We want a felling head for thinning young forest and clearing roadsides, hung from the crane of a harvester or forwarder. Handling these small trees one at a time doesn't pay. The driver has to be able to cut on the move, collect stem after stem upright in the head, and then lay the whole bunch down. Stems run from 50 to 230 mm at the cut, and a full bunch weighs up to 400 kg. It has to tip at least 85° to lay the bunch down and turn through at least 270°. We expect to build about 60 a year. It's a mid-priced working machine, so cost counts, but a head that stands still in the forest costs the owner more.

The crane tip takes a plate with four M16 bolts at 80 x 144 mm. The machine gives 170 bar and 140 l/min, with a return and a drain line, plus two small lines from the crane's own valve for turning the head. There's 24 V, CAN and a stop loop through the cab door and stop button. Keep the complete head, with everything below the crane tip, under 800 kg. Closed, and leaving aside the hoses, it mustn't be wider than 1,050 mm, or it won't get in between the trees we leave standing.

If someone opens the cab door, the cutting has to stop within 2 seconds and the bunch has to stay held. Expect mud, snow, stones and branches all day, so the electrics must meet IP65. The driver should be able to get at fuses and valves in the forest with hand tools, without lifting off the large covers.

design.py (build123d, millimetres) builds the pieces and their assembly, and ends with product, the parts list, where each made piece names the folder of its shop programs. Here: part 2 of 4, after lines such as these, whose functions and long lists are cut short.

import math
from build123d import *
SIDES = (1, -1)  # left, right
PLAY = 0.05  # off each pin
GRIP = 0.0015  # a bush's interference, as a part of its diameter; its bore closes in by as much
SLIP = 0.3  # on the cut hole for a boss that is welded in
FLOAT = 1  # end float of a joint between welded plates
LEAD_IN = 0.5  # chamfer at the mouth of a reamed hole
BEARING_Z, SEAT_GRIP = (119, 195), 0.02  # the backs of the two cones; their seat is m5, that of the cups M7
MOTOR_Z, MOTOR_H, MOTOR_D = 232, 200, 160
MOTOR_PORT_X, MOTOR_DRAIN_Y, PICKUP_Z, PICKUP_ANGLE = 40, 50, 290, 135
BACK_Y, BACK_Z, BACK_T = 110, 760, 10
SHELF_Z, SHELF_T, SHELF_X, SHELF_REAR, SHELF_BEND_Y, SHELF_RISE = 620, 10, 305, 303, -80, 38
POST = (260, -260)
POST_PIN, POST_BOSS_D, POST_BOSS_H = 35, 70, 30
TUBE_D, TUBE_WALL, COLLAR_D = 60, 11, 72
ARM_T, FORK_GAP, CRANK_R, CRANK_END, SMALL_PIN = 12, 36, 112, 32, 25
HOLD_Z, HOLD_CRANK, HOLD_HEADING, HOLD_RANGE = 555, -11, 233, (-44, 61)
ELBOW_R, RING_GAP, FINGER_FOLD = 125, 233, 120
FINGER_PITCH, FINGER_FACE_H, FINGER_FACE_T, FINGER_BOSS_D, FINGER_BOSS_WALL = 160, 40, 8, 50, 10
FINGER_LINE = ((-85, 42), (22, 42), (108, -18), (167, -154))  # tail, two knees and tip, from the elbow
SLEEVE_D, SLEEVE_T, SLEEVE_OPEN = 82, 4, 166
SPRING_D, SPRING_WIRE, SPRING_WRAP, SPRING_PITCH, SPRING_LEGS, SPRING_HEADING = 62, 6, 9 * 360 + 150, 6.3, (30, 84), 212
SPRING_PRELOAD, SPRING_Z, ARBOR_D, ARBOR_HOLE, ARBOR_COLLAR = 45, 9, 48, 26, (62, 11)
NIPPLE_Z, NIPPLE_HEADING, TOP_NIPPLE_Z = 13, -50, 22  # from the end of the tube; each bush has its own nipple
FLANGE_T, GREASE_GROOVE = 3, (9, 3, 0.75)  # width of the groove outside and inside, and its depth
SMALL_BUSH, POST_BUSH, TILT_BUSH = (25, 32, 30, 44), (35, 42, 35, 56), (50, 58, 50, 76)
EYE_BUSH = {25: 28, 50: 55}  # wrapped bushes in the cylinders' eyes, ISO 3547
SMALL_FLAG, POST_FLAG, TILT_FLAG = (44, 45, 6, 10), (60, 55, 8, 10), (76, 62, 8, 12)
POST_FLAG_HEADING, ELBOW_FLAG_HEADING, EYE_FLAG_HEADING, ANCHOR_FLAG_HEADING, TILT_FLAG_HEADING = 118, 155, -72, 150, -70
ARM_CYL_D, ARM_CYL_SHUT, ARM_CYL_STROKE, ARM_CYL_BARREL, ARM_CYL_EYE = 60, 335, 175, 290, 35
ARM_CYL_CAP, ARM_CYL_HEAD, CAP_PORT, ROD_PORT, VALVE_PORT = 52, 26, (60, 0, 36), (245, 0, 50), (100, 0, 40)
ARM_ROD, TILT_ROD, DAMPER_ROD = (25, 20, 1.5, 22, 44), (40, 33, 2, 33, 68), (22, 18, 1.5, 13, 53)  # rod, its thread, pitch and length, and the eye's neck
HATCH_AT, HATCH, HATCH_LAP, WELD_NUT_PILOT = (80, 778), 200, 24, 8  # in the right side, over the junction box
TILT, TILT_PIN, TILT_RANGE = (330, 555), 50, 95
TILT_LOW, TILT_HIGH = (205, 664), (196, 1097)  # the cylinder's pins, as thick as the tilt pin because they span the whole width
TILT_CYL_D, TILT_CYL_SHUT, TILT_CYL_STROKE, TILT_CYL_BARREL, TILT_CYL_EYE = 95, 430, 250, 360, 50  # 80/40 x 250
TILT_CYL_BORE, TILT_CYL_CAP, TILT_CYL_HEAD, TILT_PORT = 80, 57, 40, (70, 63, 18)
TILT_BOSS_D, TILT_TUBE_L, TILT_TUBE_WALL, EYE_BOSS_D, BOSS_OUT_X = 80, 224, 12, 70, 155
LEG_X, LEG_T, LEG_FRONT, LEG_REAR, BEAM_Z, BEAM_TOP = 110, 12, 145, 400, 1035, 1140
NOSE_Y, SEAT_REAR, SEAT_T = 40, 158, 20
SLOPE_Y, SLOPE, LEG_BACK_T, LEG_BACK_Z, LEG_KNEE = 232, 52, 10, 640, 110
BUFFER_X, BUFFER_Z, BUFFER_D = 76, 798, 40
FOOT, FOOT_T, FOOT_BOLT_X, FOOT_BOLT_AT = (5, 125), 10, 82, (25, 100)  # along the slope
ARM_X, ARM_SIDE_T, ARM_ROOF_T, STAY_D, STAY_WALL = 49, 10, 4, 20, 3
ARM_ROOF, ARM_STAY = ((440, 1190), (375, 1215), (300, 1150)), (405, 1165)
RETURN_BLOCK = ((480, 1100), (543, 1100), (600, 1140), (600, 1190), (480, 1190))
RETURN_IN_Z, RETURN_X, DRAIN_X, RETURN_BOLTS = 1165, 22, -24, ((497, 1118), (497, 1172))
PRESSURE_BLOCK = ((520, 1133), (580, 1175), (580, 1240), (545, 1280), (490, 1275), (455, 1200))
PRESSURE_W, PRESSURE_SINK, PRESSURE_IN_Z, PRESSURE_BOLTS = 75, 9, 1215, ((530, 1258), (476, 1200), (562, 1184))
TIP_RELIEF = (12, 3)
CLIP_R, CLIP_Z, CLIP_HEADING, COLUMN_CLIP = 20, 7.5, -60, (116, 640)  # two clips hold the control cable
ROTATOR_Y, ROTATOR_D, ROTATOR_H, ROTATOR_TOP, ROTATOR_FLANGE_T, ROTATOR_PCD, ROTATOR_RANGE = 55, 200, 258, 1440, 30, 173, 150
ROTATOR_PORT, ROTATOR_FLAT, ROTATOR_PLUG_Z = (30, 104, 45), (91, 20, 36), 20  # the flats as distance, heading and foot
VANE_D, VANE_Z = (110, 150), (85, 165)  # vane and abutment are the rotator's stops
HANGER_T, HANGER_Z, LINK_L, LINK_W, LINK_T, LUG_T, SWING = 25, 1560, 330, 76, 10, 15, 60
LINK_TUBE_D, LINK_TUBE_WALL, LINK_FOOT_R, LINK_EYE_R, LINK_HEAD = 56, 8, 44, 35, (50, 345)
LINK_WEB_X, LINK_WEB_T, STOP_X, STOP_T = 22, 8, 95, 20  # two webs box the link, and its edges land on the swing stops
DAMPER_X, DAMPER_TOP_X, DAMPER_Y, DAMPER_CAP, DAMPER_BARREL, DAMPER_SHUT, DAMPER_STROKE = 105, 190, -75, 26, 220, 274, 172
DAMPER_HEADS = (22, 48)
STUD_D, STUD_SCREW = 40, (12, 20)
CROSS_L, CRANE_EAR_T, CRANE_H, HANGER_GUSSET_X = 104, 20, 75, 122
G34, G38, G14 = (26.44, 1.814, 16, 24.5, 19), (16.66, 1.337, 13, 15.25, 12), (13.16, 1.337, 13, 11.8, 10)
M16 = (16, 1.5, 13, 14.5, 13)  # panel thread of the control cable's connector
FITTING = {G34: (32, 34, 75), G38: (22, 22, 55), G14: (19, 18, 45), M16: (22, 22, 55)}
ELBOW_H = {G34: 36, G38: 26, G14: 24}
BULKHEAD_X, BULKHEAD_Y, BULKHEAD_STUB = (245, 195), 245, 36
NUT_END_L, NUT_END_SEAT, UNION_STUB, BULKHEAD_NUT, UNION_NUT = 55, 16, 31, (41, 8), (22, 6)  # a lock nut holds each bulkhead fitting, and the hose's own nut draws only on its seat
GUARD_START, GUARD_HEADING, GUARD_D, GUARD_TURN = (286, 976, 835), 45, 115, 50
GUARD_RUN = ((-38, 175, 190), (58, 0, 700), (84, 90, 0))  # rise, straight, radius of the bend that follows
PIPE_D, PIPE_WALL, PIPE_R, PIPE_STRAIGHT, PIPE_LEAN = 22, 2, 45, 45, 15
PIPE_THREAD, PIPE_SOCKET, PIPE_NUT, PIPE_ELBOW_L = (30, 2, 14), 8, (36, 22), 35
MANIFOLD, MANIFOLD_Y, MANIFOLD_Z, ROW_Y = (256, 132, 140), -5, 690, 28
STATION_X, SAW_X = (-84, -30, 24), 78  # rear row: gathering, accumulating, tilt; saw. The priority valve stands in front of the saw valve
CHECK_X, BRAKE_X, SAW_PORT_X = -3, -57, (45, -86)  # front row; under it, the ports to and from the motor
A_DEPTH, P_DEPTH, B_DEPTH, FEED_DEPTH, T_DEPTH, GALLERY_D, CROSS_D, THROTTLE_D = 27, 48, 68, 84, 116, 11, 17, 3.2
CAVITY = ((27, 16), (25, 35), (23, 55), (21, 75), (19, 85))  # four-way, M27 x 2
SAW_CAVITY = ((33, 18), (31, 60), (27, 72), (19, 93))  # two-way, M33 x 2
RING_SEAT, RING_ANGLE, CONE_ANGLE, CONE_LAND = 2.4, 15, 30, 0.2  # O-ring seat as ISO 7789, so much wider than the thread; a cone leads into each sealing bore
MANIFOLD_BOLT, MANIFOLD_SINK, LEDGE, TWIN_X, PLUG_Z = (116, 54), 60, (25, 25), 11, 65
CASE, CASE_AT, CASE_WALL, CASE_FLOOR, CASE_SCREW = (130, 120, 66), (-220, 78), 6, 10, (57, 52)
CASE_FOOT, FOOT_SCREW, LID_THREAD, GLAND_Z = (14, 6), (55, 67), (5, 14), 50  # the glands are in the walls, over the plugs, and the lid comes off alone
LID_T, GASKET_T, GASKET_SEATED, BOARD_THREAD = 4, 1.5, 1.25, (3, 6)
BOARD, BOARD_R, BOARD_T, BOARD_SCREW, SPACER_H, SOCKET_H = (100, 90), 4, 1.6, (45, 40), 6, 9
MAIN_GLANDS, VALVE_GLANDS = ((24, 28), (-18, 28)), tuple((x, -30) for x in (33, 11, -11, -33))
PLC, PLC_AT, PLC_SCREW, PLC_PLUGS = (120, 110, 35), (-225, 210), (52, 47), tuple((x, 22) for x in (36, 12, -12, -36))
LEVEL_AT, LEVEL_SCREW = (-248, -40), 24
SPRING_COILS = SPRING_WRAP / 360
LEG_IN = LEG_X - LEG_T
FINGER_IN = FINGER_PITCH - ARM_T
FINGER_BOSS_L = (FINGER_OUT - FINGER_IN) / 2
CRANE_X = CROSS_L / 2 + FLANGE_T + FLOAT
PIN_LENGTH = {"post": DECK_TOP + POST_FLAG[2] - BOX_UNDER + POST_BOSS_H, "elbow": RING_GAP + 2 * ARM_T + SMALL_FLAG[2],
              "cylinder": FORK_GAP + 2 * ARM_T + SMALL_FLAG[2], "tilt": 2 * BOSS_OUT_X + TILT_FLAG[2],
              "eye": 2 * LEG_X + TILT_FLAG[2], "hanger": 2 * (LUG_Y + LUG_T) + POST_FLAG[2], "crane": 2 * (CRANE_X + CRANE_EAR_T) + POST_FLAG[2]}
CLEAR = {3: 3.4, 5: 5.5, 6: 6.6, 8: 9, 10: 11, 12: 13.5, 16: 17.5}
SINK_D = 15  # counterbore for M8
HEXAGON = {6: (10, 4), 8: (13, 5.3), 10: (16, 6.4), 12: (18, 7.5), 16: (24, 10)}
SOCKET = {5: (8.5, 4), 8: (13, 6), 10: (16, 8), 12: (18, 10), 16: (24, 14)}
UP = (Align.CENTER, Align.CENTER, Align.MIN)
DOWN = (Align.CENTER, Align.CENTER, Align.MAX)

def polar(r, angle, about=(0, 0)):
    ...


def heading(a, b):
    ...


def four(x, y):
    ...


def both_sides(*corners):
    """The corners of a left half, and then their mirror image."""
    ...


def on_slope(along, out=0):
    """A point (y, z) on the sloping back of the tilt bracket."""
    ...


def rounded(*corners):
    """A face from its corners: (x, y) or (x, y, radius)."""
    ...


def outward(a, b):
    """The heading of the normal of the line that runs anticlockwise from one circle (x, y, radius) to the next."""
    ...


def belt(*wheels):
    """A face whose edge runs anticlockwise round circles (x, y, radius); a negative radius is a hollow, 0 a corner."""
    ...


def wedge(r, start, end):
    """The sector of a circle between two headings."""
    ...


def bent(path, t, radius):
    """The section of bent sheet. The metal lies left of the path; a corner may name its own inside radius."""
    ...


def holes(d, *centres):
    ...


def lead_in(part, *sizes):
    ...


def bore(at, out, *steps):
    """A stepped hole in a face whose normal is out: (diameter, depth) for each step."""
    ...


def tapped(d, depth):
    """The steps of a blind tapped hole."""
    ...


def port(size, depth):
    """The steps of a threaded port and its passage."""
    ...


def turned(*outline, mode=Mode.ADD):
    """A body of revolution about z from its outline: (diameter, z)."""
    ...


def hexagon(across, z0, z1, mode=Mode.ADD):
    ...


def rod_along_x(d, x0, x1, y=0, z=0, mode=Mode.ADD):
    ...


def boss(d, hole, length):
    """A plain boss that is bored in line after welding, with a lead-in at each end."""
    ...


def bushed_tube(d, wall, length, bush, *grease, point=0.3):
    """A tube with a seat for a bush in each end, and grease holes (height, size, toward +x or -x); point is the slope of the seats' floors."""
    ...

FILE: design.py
def make_top_ring():
    """Upper plate of an accumulating arm; its rim fends stems off the post."""
    with BuildPart() as part:
        with BuildSketch():
            add(belt((0, 0, 45), (ELBOW_R, 0, 32), (40, 18, 105), (-50, 72, 32)))
            add(rounded((108, 46, 8), (62, 106, 60), (-10, 100, 60), (-68, 82, 10), (-52, 46, 10)), mode=Mode.SUBTRACT)
            holes(TUBE_D + SLIP, (0, 0))
            holes(SMALL_PIN, (ELBOW_R, 0))
            holes(SMALL_FLAG[3], polar(SMALL_FLAG[1], ELBOW_FLAG_HEADING, (ELBOW_R, 0)))
        extrude(amount=ARM_T / 2, both=True)
        lead_in(part, SMALL_PIN)
    return part.part


def make_crank_ring():
    """Lower plate of an accumulating arm, and one half of its crank."""
    pin = polar(CRANK_R, HOLD_CRANK - HOLD_HEADING)
    with BuildPart() as part:
        with BuildSketch():
            add(belt((0, 0, 45), (ELBOW_R, 0, 32), (40, 18, 105), (*pin, CRANK_END)))
            add(rounded((108, 58, 8), (62, 102, 50), (10, 104, 10), (26, 58, 10)), mode=Mode.SUBTRACT)
            holes(TUBE_D + SLIP, (0, 0))
            holes(SMALL_PIN, (ELBOW_R, 0), pin)
        extrude(amount=ARM_T / 2, both=True)
        lead_in(part, SMALL_PIN)
    return part.part


def web_waist():
    """How far from the post the web's edge meets the springs' long legs."""
    leg = SPRING_D / 2 + SPRING_WIRE / 2
    return ELBOW_R + (leg + ARM_T / 2 * math.sin(math.radians(SPRING_HEADING - 90))) / math.cos(math.radians(SPRING_HEADING - 90))


def make_stop_web():
    """The fingers' tails bear on its face, and the springs on its waist."""
    root, wide, waist = TUBE_D / 2, 78, web_waist()
    with BuildPart() as part:
        with BuildSketch():
            half = ((root, -RING_GAP / 2), (wide, -RING_GAP / 2), (wide, -62, 10), (waist, -30, 30))
            add(rounded(*half, *[(c[0], -c[1], *c[2:]) for c in reversed(half)]))
            with Locations(*[(wide, s * FINGER_PITCH / 2) for s in SIDES]):  # room for the folded finger
                RectangleRounded(32, ARM_T + 6, 4, mode=Mode.SUBTRACT)
        extrude(amount=ARM_T / 2, both=True)
    return part.part


def make_finger_plate():
    """Its inner edge meets the arm's tube when the finger is fully folded."""
    tail, knee, knuckle, tip = FINGER_LINE
    hub, point = 43, polar(8, heading(knuckle, tip) - 90, tip)
    edge = outward((*point, 0), (*polar(ELBOW_R, 180 + FINGER_FOLD), TUBE_D / 2)) + 90
    root = point[0] - (hub + point[1]) / math.tan(math.radians(edge))
    with BuildPart() as part:
        with BuildSketch():
            add(rounded((tail[0], ARM_T / 2), (-hub, ARM_T / 2), (-hub, -hub, hub), (root, -hub, 60), point, tip, (*knuckle, 40), (*knee, 40), tail))
            holes(FINGER_BOSS_D + SLIP, (0, 0))
        extrude(amount=ARM_T / 2, both=True)
    return part.part


def make_finger_face():
    with BuildPart() as part:
        with BuildSketch():
            add(bent(FINGER_LINE, FINGER_FACE_T, 40))
        extrude(amount=FINGER_FACE_H / 2, both=True)
    return part.part


def make_finger_boss():
    return bushed_tube(FINGER_BOSS_D, FINGER_BOSS_WALL, FINGER_BOSS_L, SMALL_BUSH, (FINGER_BOSS_L - NIPPLE_Z, 6, 1))


def sleeve_start():
    """The heading of the sleeve's edge that the springs' short legs bear on."""
    return (SPRING_HEADING - 90 - SPRING_WRAP) % 360 - math.degrees(math.acos((SPRING_D + SPRING_WIRE) / (SLEEVE_D - 2 * SLEEVE_T)))


def make_spring_sleeve():
    with BuildPart() as part:
        with BuildSketch(Plane.XZ):
            with Locations((SLEEVE_D / 2 - SLEEVE_T / 2, 0)):
                Rectangle(SLEEVE_T, FINGER_IN)
        revolve(axis=Axis.Z, revolution_arc=360 - SLEEVE_OPEN)
    return part.part


def make_spring_arbor():
    """Its collar keeps the two springs apart."""
    with BuildPart() as part:
        Cylinder(ARBOR_D / 2, FINGER_IN - 1)
        Cylinder(ARBOR_COLLAR[0] / 2, ARBOR_COLLAR[1])
        Hole(ARBOR_HOLE / 2)
    return part.part


def spring_coil(hand):
    """The long leg lies at z = 0 and points along +x, and the coils rise (hand 1) or fall from it."""
    coil = Edge.make_helix(SPRING_PITCH, SPRING_COILS * SPRING_PITCH, SPRING_D / 2, normal=(0, 0, hand), lefthand=hand > 0)
    return coil.rotate(Axis.Z, -90 - heading((0, 0), tuple(coil @ 0)))


def torsion_spring(hand):
    coil = spring_coil(hand)
    with BuildPart() as part:
        with BuildSketch(Plane(coil @ 0, z_dir=(1, 0, 0))):
            Circle(SPRING_WIRE / 2)
        sweep(path=coil, is_frenet=True)
        for end, leg in ((0, SPRING_LEGS[1]), (1, SPRING_LEGS[0])):
            extrude(part.faces().filter_by(GeomType.PLANE).sort_by_distance(coil @ end)[0], leg)
    return part.part


def make_left_hand_spring():
    return torsion_spring(1)


def make_right_hand_spring():
    return torsion_spring(-1)


# ---------------------------------------------------------------- pins, flags and bushes

def pin(d, length):
    """z = 0 is the end that the flag is welded to."""
    with BuildPart() as part:
        turned((0, 0), (d - PLAY - 4, 0), (d - PLAY, -2), (d - PLAY, 2 - length), (d - PLAY - 2, -length), (0, -length))
    return part.part


def make_post_pin():
    return pin(POST_PIN, PIN_LENGTH["post"])


def make_elbow_pin():
    return pin(SMALL_PIN, PIN_LENGTH["elbow"])


def make_cylinder_pin():
    return pin(SMALL_PIN, PIN_LENGTH["cylinder"])


def make_tilt_pin():
    return pin(TILT_PIN, PIN_LENGTH["tilt"])


def make_eye_pin():
    return pin(TILT_PIN, PIN_LENGTH["eye"])


def make_hanger_pin():
    return pin(POST_PIN, PIN_LENGTH["hanger"])


def make_crane_pin():
    return pin(POST_PIN, PIN_LENGTH["crane"])


def flag(d, head, arm, t, screw):
    with BuildPart() as part:
        with BuildSketch():
            add(belt((0, 0, head / 2), (arm, 0, screw + 3)))
            holes(d + SLIP, (0, 0))
            holes(CLEAR[screw], (arm, 0))
        extrude(amount=t / 2, both=True)
    return part.part


def make_small_flag():
    return flag(SMALL_PIN, *SMALL_FLAG)


def make_post_flag():
    return flag(POST_PIN, *POST_FLAG)


def make_tilt_flag():
    return flag(TILT_PIN, *TILT_FLAG)


def bush(hole, outside, length, flange):
    """The flange stands on z = 0 and is the thrust face. Two ring grooves and a cross hole pass grease, however the bush is turned."""
    grip, middle, (wide, narrow, deep) = round(GRIP * outside, 2), -length / 2, GREASE_GROOVE
    with BuildPart() as part:
        turned((hole + 2 * LEAD_IN, FLANGE_T), (flange, FLANGE_T), (flange, 0), (outside + grip, 0), (outside + grip, 1.5 - length), (outside - 1, -length),
               (hole + 2 * LEAD_IN, -length), (hole + grip, LEAD_IN - length), (hole + grip, FLANGE_T - LEAD_IN))
        for small, large, width in ((outside - 2 * deep, flange, wide), (0, hole + 2 * deep, narrow)):
            turned((small, middle - width / 2), (large, middle - width / 2), (large, middle + width / 2), (small, middle + width / 2), mode=Mode.SUBTRACT)
        bore((outside / 2, 0, middle), (1, 0, 0), (narrow - 0.5, 8))
    return part.part


def eye_bush(hole, length):
    with BuildPart() as part:
        Cylinder(EYE_BUSH[hole] / 2 + SEAT_GRIP, length)
        Hole(hole / 2)
    return part.part


def make_small_bush():
    return bush(*SMALL_BUSH)


def make_post_bush():
    return bush(*POST_BUSH)


def make_tilt_bush():
    return bush(*TILT_BUSH)


# ---------------------------------------------------------------- tilt bracket and hose arm

def leg_knee():
    return on_slope((LEG_REAR - SLOPE_Y) / math.cos(math.radians(SLOPE)))


def make_bracket_side():
    ear = 2 * TILT[0] - LEG_REAR
    with BuildPart() as part:
        with BuildSketch():
            add(rounded((NOSE_Y, BEAM_Z), (LEG_FRONT, BEAM_Z, 60), (LEG_FRONT, 760, 12), (ear, 690, 50), (ear, TILT[1] - 66, 64),
                        (LEG_REAR, TILT[1] - 66, 64), (*leg_knee(), LEG_KNEE + LEG_BACK_T), (SLOPE_Y, BEAM_TOP), (SEAT_REAR, BEAM_TOP), (SEAT_REAR, BEAM_TOP - SEAT_T), (NOSE_Y, BEAM_TOP - SEAT_T)))
            holes(TILT_BOSS_D + SLIP, TILT)
            holes(EYE_BOSS_D + SLIP, TILT_HIGH)
            holes(TILT_FLAG[3], polar(TILT_FLAG[1], EYE_FLAG_HEADING, TILT_HIGH))
            holes(44, (258, 1000))
        extrude(amount=LEG_T / 2, both=True)
    return part.part


def make_bracket_nose():
    with BuildPart() as part:
        with BuildSketch(Plane.XZ):
            with Locations((LEG_IN, 0)):
                Rectangle(LEG_T, BEAM_TOP - SEAT_T - BEAM_Z, align=Align.MIN)
        revolve(axis=Axis.Z, revolution_arc=180)
    return part.part


def make_rotator_seat():
    with BuildPart() as part:
        with BuildSketch():
            add(belt((0, NOSE_Y, LEG_X), (LEG_X, SEAT_REAR, 0), (-LEG_X, SEAT_REAR, 0)))
            with Locations((0, ROTATOR_Y)):
                Circle(100 / 2, mode=Mode.SUBTRACT)
                with PolarLocations(ROTATOR_PCD / 2, 6, 30):
                    Circle(CLEAR[16] / 2, mode=Mode.SUBTRACT)
        extrude(amount=SEAT_T / 2, both=True)
    return part.part


def make_bracket_back():
    with BuildPart() as part:
        with BuildSketch(Plane.YZ):
            add(bent([(LEG_REAR, LEG_BACK_Z), leg_knee(), on_slope(0)], LEG_BACK_T, LEG_KNEE))
        extrude(amount=LEG_IN, both=True)
        for along in FOOT_BOLT_AT:
            for s in SIDES:
                bore((s * FOOT_BOLT_X, *on_slope(along)), (0, *polar(1, 90 - SLOPE)), (10, LEG_BACK_T))
    return part.part


def make_tilt_tube():
    return bushed_tube(TILT_BOSS_D, TILT_TUBE_WALL, TILT_TUBE_L, TILT_BUSH, (TILT_TUBE_L / 2, 6, 1), point=0)


def make_eye_boss():
    return boss(EYE_BOSS_D, TILT_PIN, LEG_X - TILT_CYL_EYE / 2 - FLOAT)


def make_stop_pad():
    with BuildPart() as part:
        with BuildSketch():
            add(rounded((BUFFER_X - 24, -28, 10), (LEG_IN, -28), (LEG_IN, 28), (BUFFER_X - 24, 28, 10)))
        extrude(amount=LEG_T / 2, both=True)
    return part.part


def make_arm_foot():
    with BuildPart() as part:
        with BuildSketch():
            with Locations((0, sum(FOOT) / 2)):
                RectangleRounded(2 * LEG_IN, FOOT[1] - FOOT[0], 12)
            holes(CLEAR[10], *[(s * FOOT_BOLT_X, along) for s in SIDES for along in FOOT_BOLT_AT])
        extrude(amount=FOOT_T / 2, both=True)
    return part.part


def hose_arm_side(left):
    """The left side has an ear for the pressure block, and the threads for both blocks."""
    top = (RETURN_BLOCK[3], *((PRESSURE_BLOCK[1][0], RETURN_BLOCK[3][1]), *PRESSURE_BLOCK[2:]) * left)
    with BuildPart() as part:
        with BuildSketch():
            add(rounded(on_slope(FOOT[0] + 5, FOOT_T), on_slope(80, FOOT_T), *RETURN_BLOCK[1:3], *top, *ARM_ROOF))
            holes(CLEAR[12], ARM_STAY)
            holes(10 if left else CLEAR[10], *RETURN_BOLTS)
            if left:
                holes(8, *PRESSURE_BOLTS)
        extrude(amount=ARM_SIDE_T / 2, both=True)
    return part.part


def make_left_hose_arm():
    return hose_arm_side(True)


def make_right_hose_arm():
    return hose_arm_side(False)


def make_hose_arm_roof():
    with BuildPart() as part:
        with BuildSketch(Plane.YZ):
            add(bent(ARM_ROOF, ARM_ROOF_T, 1.5 * ARM_ROOF_T))
        extrude(amount=ARM_X, both=True)
    return part.part


def make_stay_tube():
    with BuildPart() as part:
        Cylinder(STAY_D / 2, 2 * ARM_X)
        Hole(STAY_D / 2 - STAY_WALL)
    return part.part


def block_ports(outline, in_z):
    """The inlet on the rear face and the outlet under it, each as (y, z), outward direction and depth to where they meet."""
    rear = max(y for y, _ in outline)
    k = [y for y, _ in outline].index(rear)
    mouth = tuple((a + b) / 2 for a, b in zip(outline[k - 1], outline[k]))
    out = polar(1, heading(outline[k - 1], outline[k]) - 90)
    depth = (mouth[1] - in_z) / out[1]
    return ((rear, in_z), (1, 0), rear - mouth[0] + depth * out[0]), (mouth, out, depth)


def return_block_holes():
    """Each hole as mouth, outward direction and steps."""
    return [*[((ARM_X, *at), (1, 0, 0), ((CLEAR[10], 2 * ARM_X),)) for at in RETURN_BOLTS],
            *[((x, *at), (0, *out), port(size, depth + 6)) for x, size in ((RETURN_X, G34), (DRAIN_X, G38)) for at, out, depth in block_ports(RETURN_BLOCK, RETURN_IN_Z)]]


def pressure_block_holes():
    return [*[((PRESSURE_W / 2, *at), (1, 0, 0), ((SINK_D, PRESSURE_SINK), (CLEAR[8], PRESSURE_W))) for at in PRESSURE_BOLTS],
            ((-PRESSURE_W / 2, *RETURN_BOLTS[1]), (-1, 0, 0), (TIP_RELIEF,)),  # room for the tip of the return block's screw
            *[((0, *at), (0, *out), port(G34, depth + 6)) for at, out, depth in block_ports(PRESSURE_BLOCK, PRESSURE_IN_Z)]]


def port_block(outline, wide, drilled):
    with BuildPart() as part:
        with BuildSketch(Plane.YZ):
            Polygon(*outline, align=None)
        extrude(amount=wide / 2, both=True)
        for at, out, steps in drilled:
            bore(at, out, *steps)
    return part.part


def make_return_block():
    return port_block(RETURN_BLOCK, 2 * ARM_X, return_block_holes())


def make_pressure_block():
    return port_block(PRESSURE_BLOCK, PRESSURE_W, pressure_block_holes())


# ---------------------------------------------------------------- rotator and hanger

def make_rotator_case():
    (hub, room), (flat, turn, foot), top = VANE_D, ROTATOR_FLAT, ROTATOR_H - 20
    with BuildPart() as part:
        turned((0, 0), (ROTATOR_D, 0), (ROTATOR_D, ROTATOR_H - 6), (ROTATOR_D - 12, ROTATOR_H), (0, ROTATOR_H))
        with Locations(*[Location((*polar(flat, a), foot), a) for a in (turn, 180 - turn)]):
            Box(ROTATOR_D / 2 - flat, ROTATOR_D / 2, top - foot, align=(Align.MIN, Align.CENTER, Align.MIN), mode=Mode.SUBTRACT)
        with Locations((0, ROTATOR_PORT[1] / 2, 0)):  # port rib
            Box(110, ROTATOR_PORT[1], top, align=UP)
        with Locations(Plane((ROTATOR_D / 2 - 2, 0, ROTATOR_PLUG_Z), z_dir=(1, 0, 0))):  # drain plug
            Cylinder(9, 7, align=UP)
        with BuildSketch(Plane.XY.offset(ROTATOR_H / 2 + 10)):  # plain rating plate
            add(wedge(ROTATOR_D / 2 + 1.5, turn - 52, turn - 26))
        extrude(amount=28)
        turned((hub, ROTATOR_H), (hub, 200), (room, 200), (room, 50), (0, 50), (0, ROTATOR_H), mode=Mode.SUBTRACT)
        with BuildSketch(Plane.XY.offset(VANE_Z[0])):  # abutment
            add(wedge(room / 2 + 1, ROTATOR_RANGE / 2, 180 - ROTATOR_RANGE / 2))
            Circle(hub / 2, mode=Mode.SUBTRACT)
        extrude(amount=VANE_Z[1] - VANE_Z[0])
        for k in range(6):
            bore((*polar(ROTATOR_PCD / 2, 30 + 60 * k), 0), (0, 0, -1), (16, 30))
        for s in SIDES:
            bore((s * ROTATOR_PORT[0], *ROTATOR_PORT[1:]), (0, 1, 0), *port(G14, 22))
    return part.part


def make_rotator_shaft():
    top, (hub, collar), low, high = ROTATOR_TOP - BEAM_TOP, (d - 0.1 for d in VANE_D), VANE_Z[0] - 0.1, VANE_Z[1] + 0.1
    with BuildPart() as part:
        turned((0, 50.1), (collar, 50.1), (collar, low), (hub, low), (hub, high), (collar, high), (collar, 199.9), (hub, 199.9), (hub, top - ROTATOR_FLANGE_T),
               (ROTATOR_D, top - ROTATOR_FLANGE_T), (ROTATOR_D, top - 2), (ROTATOR_D - 4, top), (0, top))
        with BuildSketch(Plane.XY.offset(low)):  # vane
            add(wedge(collar / 2, 180 + ROTATOR_RANGE / 2, 360 - ROTATOR_RANGE / 2))
        extrude(amount=high - low)
        with Locations((0, 0, top)), PolarLocations(ROTATOR_PCD / 2, 6):
            Hole(16 / 2, ROTATOR_FLANGE_T)
    return part.part


def make_hanger_plate():
    with BuildPart() as part:
        with BuildSketch():
            add(belt((0, 0, 105), (128, -102, 12), (128, 25, 12)))
            with PolarLocations(ROTATOR_PCD / 2, 6):
                Circle(CLEAR[16] / 2, mode=Mode.SUBTRACT)
        extrude(amount=HANGER_T / 2, both=True)
    return part.part


def hanger_foot():
    """The top of the hanger plate, from the hanger pin."""
    return ROTATOR_TOP + HANGER_T - HANGER_Z


def make_rear_hanger_lug():
    with BuildPart() as part:
        with BuildSketch():
            add(belt((-62, hanger_foot(), 0), (62, hanger_foot(), 0), (0, 0, 42)))
            holes(POST_PIN, (0, 0))
            holes(POST_FLAG[3], (0, -POST_FLAG[1]))
        extrude(amount=LUG_T / 2, both=True)
        lead_in(part, POST_PIN)
    return part.part


def make_front_hanger_lug():
    with BuildPart() as part:
        with BuildSketch():
            add(belt((-62, hanger_foot(), 0), (DAMPER_X + 28, hanger_foot(), 0), (DAMPER_X, 0, 34), (0, 0, 42)))
            holes(POST_PIN, (0, 0))
            holes(SMALL_PIN, (DAMPER_X, 0))
        extrude(amount=LUG_T / 2, both=True)
        lead_in(part, POST_PIN, SMALL_PIN)
    return part.part


def make_damper_lug():
    with BuildPart() as part:
        with BuildSketch():
            add(belt((-36, hanger_foot(), 0), (28, hanger_foot(), 0), (0, 0, 34)))
            holes(SMALL_PIN, (0, 0))
            holes(SMALL_FLAG[3], (0, -SMALL_FLAG[1]))
        extrude(amount=ARM_T / 2, both=True)
        lead_in(part, SMALL_PIN)
    return part.part


def make_hanger_gusset():
    with BuildPart() as part:
        with BuildSketch():
            Polygon((0, 0), (60, 0), (60, 5), (5, 42), (0, 42), align=None)
        extrude(amount=LINK_T / 2, both=True)
    return part.part


def link_wheels():
    """The link's outline; its long edges leave the first circle and come back to it."""
    (side, top), notch = LINK_HEAD, LINK_L - 62
    return (0, 0, LINK_FOOT_R), (DAMPER_TOP_X, LINK_L, LINK_EYE_R), (92, notch + 20, -20), (side + 10, notch + 10, -10), (side, top, 0), (-side, top, 0)


def make_swing_stop():
    """A cradle under each link plate, whose edges land on it before the damper reaches either end of its stroke."""
    foot, eye, *_, head = link_wheels()
    left, right = polar(1, outward(foot, eye) - SWING), polar(1, outward(head, foot) + SWING)
    face = lambda normal, x: (x, (LINK_FOOT_R - x * normal[0]) / normal[1])
    with BuildPart() as part:
        with BuildSketch():
            Polygon((-STOP_X, hanger_foot()), (STOP_X, hanger_foot()), face(left, STOP_X), face(left, 10), face(right, -25), face(right, -STOP_X), align=None)
            Circle(LINK_FOOT_R + 8, mode=Mode.SUBTRACT)
        extrude(amount=STOP_T / 2, both=True)
    return part.part


def make_link_plate():
    with BuildPart() as part:
        with BuildSketch():
            add(belt(*link_wheels()))
            holes(LINK_TUBE_D + SLIP, (0, 0))
            holes(STUD_D + SLIP, (DAMPER_TOP_X, LINK_L))
        extrude(amount=LINK_T / 2, both=True)
    return part.part


def make_link_web():
    """It stands on the boss and is notched for the cross tube; the hole drains the box."""
    half, foot = LINK_W / 2 - LINK_T, math.sqrt((LINK_TUBE_D / 2) ** 2 - LINK_WEB_X ** 2)
    with BuildPart() as part:
        with BuildSketch():
            Polygon(*both_sides((half, foot), (half, LINK_L - 16)), align=None)
            holes(LINK_TUBE_D, (0, LINK_L))
            holes(12, (0, foot + 16))
        extrude(amount=LINK_WEB_T / 2, both=True)
    return part.part


def make_link_boss():
    return bushed_tube(LINK_TUBE_D, LINK_TUBE_WALL, LINK_W, POST_BUSH, (LINK_W / 2, 6, 1))


def make_cross_tube():
    return bushed_tube(LINK_TUBE_D, LINK_TUBE_WALL, CROSS_L, POST_BUSH, (CROSS_L / 2, 6, 1))


def stud_ends():
    """The damper stud's shoulder and end, from the link's middle plane."""
    return -DAMPER_Y - FORK_GAP / 2, -DAMPER_Y + FORK_GAP / 2


def make_damper_stud():
    shoulder, end = stud_ends()
    with BuildPart() as part:
        turned((0, -LINK_W / 2 - 6), (STUD_D, -LINK_W / 2 - 6), (STUD_D, shoulder), (SMALL_PIN - PLAY, shoulder), (SMALL_PIN - PLAY, end - 1), (SMALL_PIN - 2, end), (0, end))
        bore((0, 0, end), (0, 0, 1), *tapped(*STUD_SCREW))
    return part.part


def make_crane_ear():
    with BuildPart() as part:
        with BuildSketch():
            add(belt((0, 0, 45), (50, CRANE_H, 0), (-50, CRANE_H, 0)))
            holes(POST_PIN, (0, 0))
            holes(POST_FLAG[3], (0, POST_FLAG[1]))
        extrude(amount=CRANE_EAR_T / 2, both=True)
        lead_in(part, POST_PIN)
    return part.part


def make_crane_plate():
    """Bolts to the tip of the crane."""
    with BuildPart() as part:
        with BuildSketch():
            RectangleRounded(2 * (CRANE_X + CRANE_EAR_T) + 20, 190, 15)
            holes(CLEAR[16], *four(40, 72))
        extrude(amount=CRANE_EAR_T / 2, both=True)
    return part.part


# ---------------------------------------------------------------- cylinders and damper (bought; the pin lies along z, the rod leaves along +x)

def eye_seat(hole, eye, end):
    """The seat of an eye's bush, and the grease way from its far end, which lies toward +x or -x."""
    Hole(EYE_BUSH[hole] / 2)
    bore((end * eye, 0, 0), (end, 0, 0), (6, 6.5), (3, eye))


def barrel(d, length, hole, eye, wide, rod, start):
    Cylinder(eye, wide)
    Box(start + 2, 1.4 * eye, wide - 2, align=(Align.MIN, Align.CENTER, Align.CENTER))
    rod_along_x(d, start, length - 6)
    rod_along_x(d + 4, length - 30, length - 8)
    rod_along_x(rod + 16, length - 8, length)
    eye_seat(hole, eye, -1)


def barrel_room(d, start, end, rod, length):
    rod_along_x(d, start, end, mode=Mode.SUBTRACT)
    rod_along_x(rod, end, length, mode=Mode.SUBTRACT)


def make_arm_cylinder():
    with BuildPart() as part:
        barrel(ARM_CYL_D, ARM_CYL_BARREL, SMALL_PIN, ARM_CYL_HEAD, ARM_CYL_EYE, 25, 38)
        for x, _, z in (CAP_PORT, VALVE_PORT):
            with Locations((x, 0, 0)):
                Cylinder(13, z, align=UP)
        rod_along_x(8, CAP_PORT[0], ROD_PORT[0], z=ARM_CYL_D / 2 + 1)  # oil ways to the holding valve, and its pilot line
        with Locations((ROD_PORT[0], 0, 0)):
            Box(36, 28, ROD_PORT[2] + 18, align=(Align.MIN, Align.CENTER, Align.MIN))
        barrel_room(50, ARM_CYL_CAP, ARM_CYL_CAP + 32 + ARM_CYL_STROKE, 25, ARM_CYL_BARREL)
        bore(CAP_PORT, (0, 0, 1), (G14[0], 12))
        bore(VALVE_PORT, (0, 0, 1), (M16[0], 12))
        bore(ROD_PORT, (-1, 0, 0), *port(G14, 22))
    return part.part


def make_holding_valve():
    """Locks the oil in the cylinder until the other line pilots it open, or an outside load raises 210 bar."""
    with BuildPart() as part:
        turned((0, -11), (M16[0], -11), (M16[0], 0), (18, 0), (18, 34), (14, 34), (14, 42), (0, 42))
        hexagon(22, 0, 14)
    return part.part


def piston_rod(size, piston, thick, reach):
    """z = 0 is the piston's rear face, and the middle of the eye lies at reach."""
    rod, screw, _, length, neck = size
    with BuildPart() as part:
        turned((0, 0), (piston - 0.1, 0), (piston - 0.1, thick), (rod - PLAY, thick), (rod - PLAY, reach - neck), (screw, reach - neck),
               (screw, reach - neck + length), (0, reach - neck + length))
    return part.part


def rod_eye(size, hole, eye, wide, edge=0):
    rod, screw, _, length, neck = size
    with BuildPart() as part:
        Cylinder(eye, wide)
        if edge:
            fillet(part.edges().filter_by(GeomType.CIRCLE), edge)
        rod_along_x(rod + 9, -neck, 0)
        bore((-neck, 0, 0), (-1, 0, 0), (screw, length + 2))
        eye_seat(hole, eye, 1)
    return part.part


def make_arm_rod():
    return piston_rod(ARM_ROD, 50, 32, ARM_CYL_SHUT - ARM_CYL_CAP)


def make_arm_rod_eye():
    return rod_eye(ARM_ROD, SMALL_PIN, ARM_CYL_HEAD, ARM_CYL_EYE)


def make_tilt_cylinder():
    with BuildPart() as part:
        barrel(TILT_CYL_D, TILT_CYL_BARREL, TILT_PIN, TILT_CYL_HEAD, TILT_CYL_EYE, TILT_ROD[0], TILT_CYL_HEAD + 5)
        with Locations((TILT_PORT[0], 0, 0)):  # holds the load-holding valve
            Box(70, TILT_PORT[1] + 15, 66, align=(Align.MIN, Align.MIN, Align.CENTER))
        rod_along_x(12, TILT_PORT[0] + 60, TILT_CYL_BARREL - 40, y=TILT_CYL_D / 2 + 5)
        with Locations((TILT_CYL_BARREL - 50, 0, 0)):
            Box(24, TILT_CYL_D / 2 + 15, 24, align=(Align.MIN, Align.MIN, Align.CENTER))
        barrel_room(TILT_CYL_BORE, TILT_CYL_CAP, TILT_CYL_CAP + 35 + TILT_CYL_STROKE, TILT_ROD[0], TILT_CYL_BARREL)
        for s in SIDES:
            bore((*TILT_PORT[:2], s * TILT_PORT[2]), (-1, 0, 0), *port(G14, 22))
    return part.part


def make_tilt_rod():
    return piston_rod(TILT_ROD, TILT_CYL_BORE, 35, TILT_CYL_SHUT - TILT_CYL_CAP)


def make_tilt_rod_eye():
    return rod_eye(TILT_ROD, TILT_PIN, TILT_CYL_HEAD, TILT_CYL_EYE)


def make_damper_barrel():
    with BuildPart() as part:
        barrel(50, DAMPER_BARREL, SMALL_PIN, DAMPER_HEADS[0], ARM_CYL_EYE, 22, 22)
        barrel_room(40, DAMPER_CAP, DAMPER_CAP + 14 + DAMPER_STROKE, 22, DAMPER_BARREL)
    return part.part


def make_damper_rod():
    return piston_rod(DAMPER_ROD, 40, 14, DAMPER_SHUT - DAMPER_CAP)


def make_damper_eye():
    return rod_eye(DAMPER_ROD, SMALL_PIN, DAMPER_HEADS[1], ARM_CYL_EYE, 6)


def make_buffer():
    with BuildPart() as part:
        turned((0, -BACK_T), (10, -BACK_T), (10, 0), (BUFFER_D, 0), (BUFFER_D, 3), (BUFFER_D - 6, LEG_FRONT - BACK_Y - BACK_T), (0, LEG_FRONT - BACK_Y - BACK_T))
    return part.part


# ---------------------------------------------------------------- manifold, valves and fittings

def cavities():
    """Each valve's cavity as x, y and steps; the noses of all but the saw and priority valves lead down to the tank gallery."""
    to_tank = (*SAW_CAVITY[:-1], (G34[4], T_DEPTH))
    return [*((x, ROW_Y, (*CAVITY, (10, T_DEPTH))) for x in STATION_X), (SAW_X, ROW_Y, SAW_CAVITY), (SAW_X, -ROW_Y, SAW_CAVITY),
            (CHECK_X, -ROW_Y, to_tank), (BRAKE_X, -ROW_Y, to_tank)]


def cavity_cones(steps):
    """The O-ring's seat and the lead-in of each sealing bore, as large and small diameter, depth of the large end, and angle."""
    return [(steps[0][0] + RING_SEAT, steps[0][0], 0, RING_ANGLE),
            *((above - 2 * CONE_LAND, d, depth, CONE_ANGLE) for (above, depth), (d, _) in zip(steps[1:], steps[2:-1]))]


def plugged_holes():
    """The drillings that a screw plug shuts, as mouth, outward direction and depth."""
    x, y, top = MANIFOLD[0] / 2, MANIFOLD[1] / 2, MANIFOLD[2]
    return [((-x, ROW_Y, top - T_DEPTH), (-1, 0, 0), x + 1),  # tank gallery
            ((SAW_X, y, top - FEED_DEPTH), (0, 1, 0), y + ROW_Y),  # from the saw valve's nose to the priority valve's
            ((x, -ROW_Y, top - P_DEPTH), (1, 0, 0), x - CHECK_X),  # from the priority valve and the make-up valve to the motor
            ((-x, -ROW_Y, top - P_DEPTH), (-1, 0, 0), x + BRAKE_X),  # from the motor to the brake valve, its only way out
            *(((at, -y, top - T_DEPTH), (0, -1, 0), y + ROW_Y) for at in (CHECK_X, BRAKE_X))]  # from their noses to the tank gallery


def manifold_holes():
    """Every hole of the manifold as mouth, outward direction and steps; z = 0 is its underside."""
    x, y, top = MANIFOLD[0] / 2, MANIFOLD[1] / 2, MANIFOLD[2]
    return [*[((*at, top), (0, 0, 1), steps) for *at, steps in cavities()],
            *[((*at, top), (0, 0, 1), ((SINK_D, MANIFOLD_SINK), (CLEAR[8], top))) for at in four(*MANIFOLD_BOLT)],
            *[((at, -y, top - A_DEPTH), (0, -1, 0), (*port(G14, 0)[:2], (9, y + ROW_Y))) for at in STATION_X],
            *[((at, y, top - B_DEPTH), (0, 1, 0), (*port(G14, 22), (THROTTLE_D, y - ROW_Y - 6))) for at in STATION_X],
            ((x, ROW_Y, top - P_DEPTH), (1, 0, 0), (*port(G34, x - SAW_X), (GALLERY_D, x + 1))),
            ((-x, ROW_Y, top - P_DEPTH), (-1, 0, 0), (*port(G14, 0)[:2], (GALLERY_D, x + 1))),
            ((x, ROW_Y, top - T_DEPTH), (1, 0, 0), port(G34, x + 1)),
            *[(at, out, (*port(G34, 0)[:2], (CROSS_D if k else G34[4], depth))) for k, (at, out, depth) in enumerate(plugged_holes())],
            *[((at, -ROW_Y, 0), (0, 0, -1), port(G34, top - P_DEPTH)) for at in SAW_PORT_X]]


def make_manifold():
    with BuildPart() as part:
        Box(*MANIFOLD, align=UP)
        for at, out, steps in manifold_holes():
            bore(at, out, *steps)
        for x, y, steps in cavities():
            for large, small, depth, angle in cavity_cones(steps):
                with Locations((x, y, MANIFOLD[2] - depth)):
                    Cone(small / 2, large / 2, (large - small) / 2 / math.tan(math.radians(angle)), align=DOWN, mode=Mode.SUBTRACT)
    return part.part

def solenoid(*coils):
    """The hexagon, coils and plug of a cartridge valve; the plug faces +y."""
    hexagon(36, 0, 14)
    Cylinder(9, coils[-1] + 62, align=UP)
    for z in coils:
        with Locations((0, 0, z)):
            Cylinder(22, 48, align=UP)
    hexagon(24, coils[-1] + 48, coils[-1] + 57)
    with Locations((0, 12, PLUG_Z)):
        Box(20, 33, 16, align=(Align.CENTER, Align.MIN, Align.CENTER))


def make_directional_valve():
    with BuildPart() as part:
        turned((0, 0), (27, 0), (27, -14), (18, -14), (18, -35.5), (22.95, -35.5), (22.95, -41), (14, -41), (14, -55.5), (20.95, -55.5), (20.95, -61),
               (14, -61), (14, -75.5), (18.95, -75.5), (18.95, -82), (0, -82))
        solenoid(16, 66)
    return part.part


def two_way_valve(high=None):
    """A cartridge between its nose and its side: with a coil, or else with a cap of that height."""
    with BuildPart() as part:
        turned((0, 0), (33, 0), (33, -16), (22, -16), (22, -60.5), (26.95, -60.5), (26.95, -70), (0, -70))
        if high:
            hexagon(36, 0, 14)
            Cylinder(12, high, align=UP)
        else:
            solenoid(30)
    return part.part


def stub(size, length=None):
    """The thread and hexagon of a fitting, whose face is z = 0."""
    Cylinder(size[0] / 2, length or size[2] - 2, align=DOWN)
    hexagon(FITTING[size][0], 0, 0.45 * FITTING[size][0])


def make_gallery_plug():
    with BuildPart() as part:
        turned((0, -12), (G34[0], -12), (G34[0], 0), (32, 0), (32, 5), (0, 5))
        hexagon(12, -4, 5, Mode.SUBTRACT)
    return part.part


def hose_end(size, thread=None):
    _, sleeve, length = FITTING[size]
    with BuildPart() as part:
        stub(size, thread)
        turned((0, 0), (0.7 * sleeve, 0), (0.7 * sleeve, 0.36 * length), (sleeve - 3, 0.36 * length), (sleeve, 0.36 * length + 2), (sleeve, length), (0, length))
        Hole(size[4] / 2 - 2)
    return part.part


def elbow(size, outlets=(0,)):
    """A swivel elbow whose hoses leave along +x."""
    across, sleeve, length = FITTING[size]
    high = ELBOW_H[size]
    with BuildPart() as part:
        stub(size)
        Cylinder(0.36 * across, high, align=UP)
        with Locations((0, 0, high)):
            Box(0.8 * across, 0.8 * across + max(outlets) - min(outlets), 0.8 * across)
        for y in outlets:
            rod_along_x(0.7 * sleeve, 0, 0.4 * length, y, high)
            rod_along_x(sleeve, 0.4 * length, length, y, high)
            rod_along_x(size[4] - 4, -2, length, y, high, Mode.SUBTRACT)
        with Locations((0, 0, high)):
            Box(size[4] - 5, size[4] - 5 + max(outlets) - min(outlets), size[4] - 5, mode=Mode.SUBTRACT)
        bore((0, 0, high), (0, 0, 1), (size[4] - 6, high + size[2]))
    return part.part


def make_pipe_elbow():
    """An adjustable stud elbow whose pipe leaves along +x."""
    high = ELBOW_H[G34]
    with BuildPart() as part:
        stub(G34)
        Cylinder(12, high, align=UP)
        with Locations((0, 0, high)):
            Box(27, 27, 27)
        rod_along_x(26, 0, PIPE_ELBOW_L, z=high)
        rod_along_x(PIPE_THREAD[0], PIPE_ELBOW_L - PIPE_THREAD[2] - 2, PIPE_ELBOW_L, z=high)
        bore((PIPE_ELBOW_L, 0, high), (1, 0, 0), (PIPE_D, PIPE_SOCKET), (PIPE_D - 2 * PIPE_WALL, PIPE_ELBOW_L + 9))
        bore((0, 0, high), (0, 0, 1), (16, high + G34[2]))
    return part.part


def make_pipe_nut():
    """Union nut and cutting ring as one; z = 0 is the end of the fitting that it draws on."""
    with BuildPart() as part:
        hexagon(PIPE_NUT[0], -PIPE_THREAD[2], PIPE_NUT[1] - PIPE_THREAD[2])
        bore((0, 0, -PIPE_THREAD[2]), (0, 0, -1), (PIPE_THREAD[0], PIPE_THREAD[2]), (PIPE_D, PIPE_NUT[1]))
    return part.part


def saw_pipe_run(k):
    """The corners of the U between the manifold's underside and the motor's inlet (0) or outlet (1); it gives to the frame's tolerances."""
    seat = PIPE_ELBOW_L - PIPE_SOCKET
    high, low, back = (SAW_PORT_X[k], MANIFOLD_Z - ELBOW_H[G34]), (SIDES[k] * MOTOR_PORT_X, MOTOR_Z + MOTOR_H + ELBOW_H[G34]), seat + PIPE_STRAIGHT + PIPE_R
    return [Vector(x, y, z) for (x, z), y in ((high, MANIFOLD_Y - ROW_Y + seat), (high, back), (low, back), (low, seat))]


def supply_pipe_run(k):
    """The corners of the pipe from the manifold's pressure (0) or tank (1) port to its bulkhead."""
    elbow_at, lean = Vector(MANIFOLD[0] / 2 + ELBOW_H[G34], MANIFOLD_Y + ROW_Y, MANIFOLD_Z + MANIFOLD[2] - (P_DEPTH, T_DEPTH)[k]), Vector(0, *polar(1, PIPE_LEAN))
    start = elbow_at + lean * (PIPE_ELBOW_L - PIPE_SOCKET)
    knee = start + lean * (PIPE_STRAIGHT + PIPE_R)
    return [start, knee, *(Vector(BULKHEAD_X[k], BULKHEAD_Y, z) for z in (knee.Z, SHELF_Z - SHELF_T + BULKHEAD_STUB - PIPE_SOCKET))]


def pipe(corners):
    with BuildPart() as part:
        with BuildLine() as run:
            FilletPolyline(*corners, radius=PIPE_R)
        with BuildSketch(Plane(corners[0], z_dir=corners[1] - corners[0])):
            Circle(PIPE_D / 2)
            Circle(PIPE_D / 2 - PIPE_WALL, mode=Mode.SUBTRACT)
        sweep(path=run.wire())
    return part.part


def make_feed_pipe():
    return pipe(saw_pipe_run(0))


def make_brake_pipe():
    return pipe(saw_pipe_run(1))


def make_pressure_pipe():
    return pipe(supply_pipe_run(0))


def make_tank_pipe():
    return pipe(supply_pipe_run(1))


def thin_nut(d, across, high):
    with BuildPart() as part:
        hexagon(across, 0, high)
        Hole(d / 2)
    return part.part


def make_bulkhead_elbow():
    """Its thread passes up through the shelf and takes the pipe; the hose leaves at 45 degrees toward +x."""
    with BuildPart() as part:
        Cylinder(PIPE_THREAD[0] / 2, BULKHEAD_STUB, align=DOWN)
        hexagon(PIPE_NUT[0], 0, 14)
        Cylinder(13, 30, align=UP)
        with Locations((0, 0, 30)):
            Sphere(15)
        with Locations(Location((0, 0, 30), (0, 45, 0))):
            Cylinder(13, 50, align=UP)
            with Locations((0, 0, 26)):
                Cylinder(18, 18, align=UP)
            with Locations((0, 0, 48)):
                Cylinder(FITTING[G34][1] / 2, 62, align=UP)
            Cylinder(7, 110, align=UP, mode=Mode.SUBTRACT)
        bore((0, 0, -BULKHEAD_STUB), (0, 0, -1), (PIPE_D, PIPE_SOCKET), (15, BULKHEAD_STUB + 33))
    return part.part


def nut_end(size):
    """A hose end with a swivel nut."""
    across, sleeve, _ = FITTING[size]
    with BuildPart() as part:
        hexagon(across, 0, 20)
        turned((0, 20), (sleeve - 5, 20), (sleeve, 24), (sleeve, NUT_END_L), (0, NUT_END_L))
        bore((0, 0, 0), (0, 0, -1), (size[0], NUT_END_SEAT), (size[4] - 4, NUT_END_L))
    return part.part


def guard_line():
    """Places along the middle of the spiral guard, one to each turn, as (reach, height) and rise."""
    at, places = (0, 0), []
    for (rise, straight, radius), following in zip(GUARD_RUN, (*GUARD_RUN[1:], GUARD_RUN[-1])):
        count = round(straight / GUARD_TURN)
        places += [(polar(k * straight / count, rise, at), rise) for k in range(count)]
        at = polar(straight, rise, at)
        centre, count = polar(radius, rise + 90, at), round(radius * math.radians(following[0] - rise) / GUARD_TURN)
        turns = [rise + k * (following[0] - rise) / count for k in range(count)]
        places += [(polar(radius, a - 90, centre), a) for a in turns]
        at = polar(radius, following[0] - 90, centre)
    return places + [(at, GUARD_RUN[-1][0])]


def make_hose_guard():
    line = [Plane((r, 0, h), x_dir=(0, 1, 0), z_dir=(polar(1, a)[0], 0, polar(1, a)[1])) for (r, h), a in guard_line()]
    with BuildPart() as part:
        for start, end in zip(line, line[1:]):
            with BuildSketch(start) as wide:
                Circle(GUARD_D / 2)
                Circle(GUARD_D / 2 - 7, mode=Mode.SUBTRACT)
            with BuildSketch(end) as narrow:
                Circle(GUARD_D / 2 - 4)
                Circle(GUARD_D / 2 - 9, mode=Mode.SUBTRACT)
            loft(ruled=True)
    return part.part


# ---------------------------------------------------------------- electrics

def case_room():
    """The inside of the junction box, round its four screw columns."""
    x, y, column = CASE[0] / 2 - CASE_WALL, CASE[1] / 2 - CASE_WALL, 15
    corner = ((x, y - column, 9), (x - column, y, 9))
    return [(sx * a, sy * b, r) for sx, sy in ((1, 1), (-1, 1), (-1, -1), (1, -1)) for a, b, r in corner[::sx * sy]]


def gland_holes():
    """Each as mouth, outward direction and thread: the crane's and the controller's cables enter at the rear, the valves' at the front."""
    return [((x, s * CASE[1] / 2, GLAND_Z), (0, s, 0), d) for s, d, glands in ((1, 16, MAIN_GLANDS), (-1, 12, VALVE_GLANDS)) for x, _ in glands]


def make_junction_box():
    with BuildPart() as part:
        with BuildSketch():
            RectangleRounded(CASE[0], CASE[1] + 2 * CASE_FOOT[0], 8)
            holes(CLEAR[5], *four(*FOOT_SCREW))
        extrude(amount=CASE_FOOT[1])
        with BuildSketch():
            RectangleRounded(*CASE[:2], 8)
        extrude(amount=CASE[2])
        with BuildSketch(Plane.XY.offset(CASE_FLOOR)):
            add(rounded(*case_room()))
        extrude(amount=CASE[2], mode=Mode.SUBTRACT)
        for at in four(*CASE_SCREW):  # outside the sealed room
            bore((*at, CASE[2]), (0, 0, 1), *tapped(*LID_THREAD))
        for at in four(*BOARD_SCREW):
            bore((*at, CASE_FLOOR), (0, 0, 1), *tapped(*BOARD_THREAD))
        for at, out, d in gland_holes():
            bore(at, out, (d, CASE_WALL))
    return part.part


def make_lid_gasket():
    with BuildPart() as part:
        with BuildSketch():
            RectangleRounded(*CASE[:2], 8)
            add(rounded(*case_room()), mode=Mode.SUBTRACT)
            holes(CLEAR[5], *four(*CASE_SCREW))
        extrude(amount=GASKET_T / 2, both=True)
    return part.part


def make_junction_lid():
    with BuildPart() as part:
        with BuildSketch():
            RectangleRounded(*CASE[:2], 8)
            holes(CLEAR[5], *four(*CASE_SCREW))
        extrude(amount=LID_T / 2, both=True)
    return part.part


def make_junction_board():
    with BuildPart() as part:
        with BuildSketch():
            RectangleRounded(*BOARD, BOARD_R)
            holes(3.2, *four(*BOARD_SCREW))
        extrude(amount=BOARD_T)
    return part.part


def make_board_spacer():
    with BuildPart() as part:
        hexagon(5.5, 0, SPACER_H)
        Cylinder(1.5, 5, align=DOWN)
        bore((0, 0, SPACER_H), (0, 0, 1), (3, 5.2))
    return part.part


def gland(d, across, high, cable):
    with BuildPart() as part:
        hexagon(across, 0, 3.5)
        turned((0, -8), (d, -8), (d, 0), (0.8 * across, 0), (0.8 * across, 5.5), (1.12 * across, 5.5), (1.12 * across, high - 5), (0.8 * across, high), (0, high))
        Hole(cable / 2)
    return part.part


def make_cable_clip():
    """A rubber-lined clip; the cable runs along y."""
    with BuildPart() as part:
        with BuildSketch():
            add(belt((0, 0, 10), (CLIP_R, -10, 0), (CLIP_R, 10, 0)))
            holes(10.5, (0, 0))
        extrude(amount=2)
        with Locations(Location((CLIP_R, 0, CLIP_Z), (90, 0, 0))):
            Cylinder(7, 18)
            Cylinder(4.5, 18, mode=Mode.SUBTRACT)
    return part.part


def make_controller():
    with BuildPart() as part:
        with BuildSketch():
            RectangleRounded(*PLC[:2], 8)
            holes(CLEAR[5], *four(*PLC_SCREW))
        extrude(amount=8)
        with BuildSketch():
            RectangleRounded(PLC[0] - 6, PLC[1] - 32, 8)
        extrude(amount=PLC[2])
        with Locations(*[(*at, PLC[2]) for at in PLC_PLUGS]):  # keyed sockets with their plugs
            Cylinder(8, 32, align=UP)
    return part.part


def make_inclinometer():
    with BuildPart() as part:
        with BuildSketch():
            RectangleRounded(2 * LEVEL_SCREW + 14, 36, 5)
            holes(CLEAR[5], *both_sides((LEVEL_SCREW, 0)))
        extrude(amount=8)
        Box(34, 36, 24, align=UP)
        Cylinder(7.5, 52, align=UP)
    return part.part


def sensor(d, thread, across, length):
    """A screw-in sensor with its M12 plug."""
    with BuildPart() as part:
        Cylinder(d / 2, thread, align=DOWN)
        hexagon(across, 0, 8)
        turned((0, 8), (across - 2, 8), (across - 2, length - 24), (14, length - 24), (14, length), (0, length))
    return part.part


# ---------------------------------------------------------------- standard fasteners

def shank(d, length):
    turned((0, 0), (d, 0), (d, 0.6 - length), (d - 1.2, -length), (0, -length))


def hex_bolt(d, length):
    across, high = HEXAGON[d]
    with BuildPart() as part:
        hexagon(across, 0, high)
        turned((across, high), (2 * across, high), (2 * across, high - across / 3.5), mode=Mode.SUBTRACT)
        shank(d, length)
    return part.part


def cap_screw(d, length):
    head, key = SOCKET[d]
    with BuildPart() as part:
        turned((0, 0), (head, 0), (head, 0.9 * d), (head - 0.2 * d, d), (0, d))
        hexagon(key, 0.45 * d, d, Mode.SUBTRACT)
        shank(d, length)
    return part.part


def countersunk_screw(d, length):
    with BuildPart() as part:
        turned((0, 0), (2.24 * d, 0), (d, -0.62 * d), (d, 1 - length), (d - 2, -length), (0, -length))
        hexagon(0.6 * d, -0.44 * d, 0, Mode.SUBTRACT)
    return part.part


def pan_screw(d, length):
    with BuildPart() as part:
        turned((0, 0), (5.6, 0), (5.6, 1.1), (3.2, 2.4), (0, 2.4))
        shank(d, length)
    return part.part


def make_weld_nut():
    with BuildPart() as part:
        hexagon(11, 0, 5)
        Cylinder((WELD_NUT_PILOT - 0.1) / 2, 0.75, align=DOWN)
        Hole(6 / 2)
    return part.part


def lock_nut(d, high, top):
    across = HEXAGON[d][0]
    with BuildPart() as part:
        hexagon(across, 0, high)
        turned((0, high), (across - 1, high), (across - 3.4, top), (0, top))
        Hole(d / 2)
    return part.part


def washer(hole, d, t):
    with BuildPart() as part:
        Cylinder(d / 2, t, align=UP)
        Hole(hole / 2)
    return part.part


def grease_nipple(d):
    with BuildPart() as part:
        hexagon(d + 1, 0, 3)
        turned((0, -5.5), (d, -5.5), (d, 3), (4.5, 3), (4.5, 6), (6.5, 7.5), (6.5, 9), (4, 10.5), (0, 10.5))
    return part.part


def make_angle_nipple():
    """Its head leans 45 degrees toward +x."""
    with BuildPart() as part:
        Cylinder(3, 5.5, align=DOWN)
        hexagon(9, 0, 12)
        with Locations(Location((0, 0, 8), (0, 45, 0))):
            Cylinder(2.25, 12, align=UP)
            with Locations((0, 0, 12)):
                Sphere(3.25)
    return part.part


# ---------------------------------------------------------------- placing

def aim(at, z, x=None):
    return Plane(at, x_dir=x, z_dir=z).location


def level(side, x, y, z, turn=0):
    """A level piece that is drawn for the left side; on the right it lies turned over."""
    return Pos(side * x, y, z) * Rot(0, 90 - 90 * side, 0) * Rot(0, 0, turn)


def upright(side, x, y, z, turn):
    """A plate on edge, whose sketch runs along that heading (mirrored on the right)."""
    return Pos(side * x, y, z) * Rot(0, 0, 90 + side * (turn - 90)) * Rot(90, 0, 0)


def flat_way(side, turn):
    x, y = polar(1, turn)
    return side * x, y, 0


def each(piece, places):
    return [place * piece for place in places]


def spot(place, *point):
    return (place * Pos(*point)).position


def way(place, *direction):
    return spot(place, *direction) - place.position


def xyz(point):
    return [round(v, 3) for v in point]


def unit(direction):
    return [round(v, 5) for v in Vector(direction).normalized()]


def cylinder_places(pin_at, eye_at, axis, cap, shut):
    """The places of a cylinder's barrel, rod and rod eye between two pins."""
    reach = Vector(eye_at) - Vector(pin_at)
    place = aim(pin_at, axis, reach)
    return place, place * Pos(cap + reach.length - shut, 0, 0) * Rot(0, 90, 0), place * Pos(reach.length, 0, 0)


def mouth(place, size, kind="straight", y=0):
    """Where the hose leaves a fitting, and which way."""
    length = FITTING[size][2]
    point, out = {"straight": ((0, 0, length), (0, 0, 1)), "elbow": ((length, y, ELBOW_H[size]), (1, 0, 0)), "nut": ((0, 0, NUT_END_L), (0, 0, 1)),
                  "slant": ((polar(110, 45)[0], 0, 30 + polar(110, 45)[1]), (1, 0, 1))}[kind]
    return spot(place, *point), way(place, *out).normalized()


def led(body, radius, *corners):
    """Points and directions of a hose on a body that runs through corners, bent to that radius."""
    points = [Vector(c) for c in corners]
    ways = [(b - a).normalized() for a, b in zip(points, points[1:])]
    run = [(points[0], ways[0])]
    for corner, a, b in zip(points[1:], ways, ways[1:]):
        turn = math.radians(a.get_angle(b))
        if turn > 0.01:
            cut, inward = radius * math.tan(turn / 2), (b - a).normalized()
            run += [(corner - a * cut, a), (corner + inward * (radius / math.cos(turn / 2) - radius), a + b), (corner + b * cut, b)]
    run.append((points[-1], ways[-1]))
    return [[body, xyz(p), unit(d)] for k, (p, d) in enumerate(run) if k in (0, len(run) - 1) or min((p - run[k - 1][0]).length, (p - points[-1]).length) > 3]


def hose(d, start, lead, corners, tail, end, bodies=("frame", "frame", "frame"), finish="black rubber"):
    """From one mouth to another: it leaves straight for lead, passes the corners, and arrives straight for tail."""
    through = led(bodies[1], 3.3 * d, start[0], start[0] + start[1] * lead, *corners, end[0] + end[1] * tail, end[0])
    through[0][0], through[-1][0] = bodies[0], bodies[2]
    return {"d": d, "finish": finish, "through": through}


def named(piece, *numbers):
    return [f"{piece}-{n}" for n in numbers]


def all_of(piece, count):
    return named(piece, *range(1, count + 1))


def put(copies, direction=None, travel=60):
    copies = [copies] if isinstance(copies, str) else list(copies)
    return {"put": copies, "from": unit(direction), "travel": travel} if direction is not None else {"put": copies}


def screwed(piece, places, travel, first=1):
    """Each copy comes in along its own axis."""
    ways = {}
    for n, place in enumerate(places, first):
        ways.setdefault(tuple(unit(way(place, 0, 0, 1))), []).append(f"{piece}-{n}")
    return [put(copies, direction, travel) for direction, copies in ways.items()]


def group(name, *steps):
    return {"group": name, "steps": list(steps)}


def joined(how, one, *others):
    return [[other, one, how] for other in others]


def made(folder, material, finish):
    return {"folder": folder, "material": material, "finish": finish}


def thread(male, d, pitch, at, direction, length):
    return {"male": male, "d": d, "pitch": pitch, "from": list(at), "to": list(Vector(at) + Vector(direction) * length)}


def port_thread(size, at, out):
    return thread(False, *size[:2], at, -Vector(out), size[2])


def rod_thread(size, reach=None):
    """The thread on a rod of that reach, or else the one in its eye."""
    _, screw, pitch, length, neck = size
    return thread(True, screw, pitch, (0, 0, reach - neck), (0, 0, 1), length) if reach else thread(False, screw, pitch, (-neck, 0, 0), (1, 0, 0), length + 2)


def fitting(name, size, grams, length=None):
    return {"bought": name, "finish": "zinc steel", "material": "steel", "grams": grams, "threads": [thread(True, *size[:2], (0, 0, 0), (0, 0, -1), length or size[2] - 2)]}


def bought(name, finish, material, grams, *threads):
    return {"bought": name, "finish": finish, "material": material, "grams": grams, **({"threads": list(threads)} if threads else {})}


if __name__ == "__main__":
    X, Y, Z = Vector(1, 0, 0), Vector(0, 1, 0), Vector(0, 0, 1)
    HERE = Location()

    # Arms: the right accumulating arm is built one fork's width higher
    elbow_at = polar(ELBOW_R, HOLD_HEADING, POST)
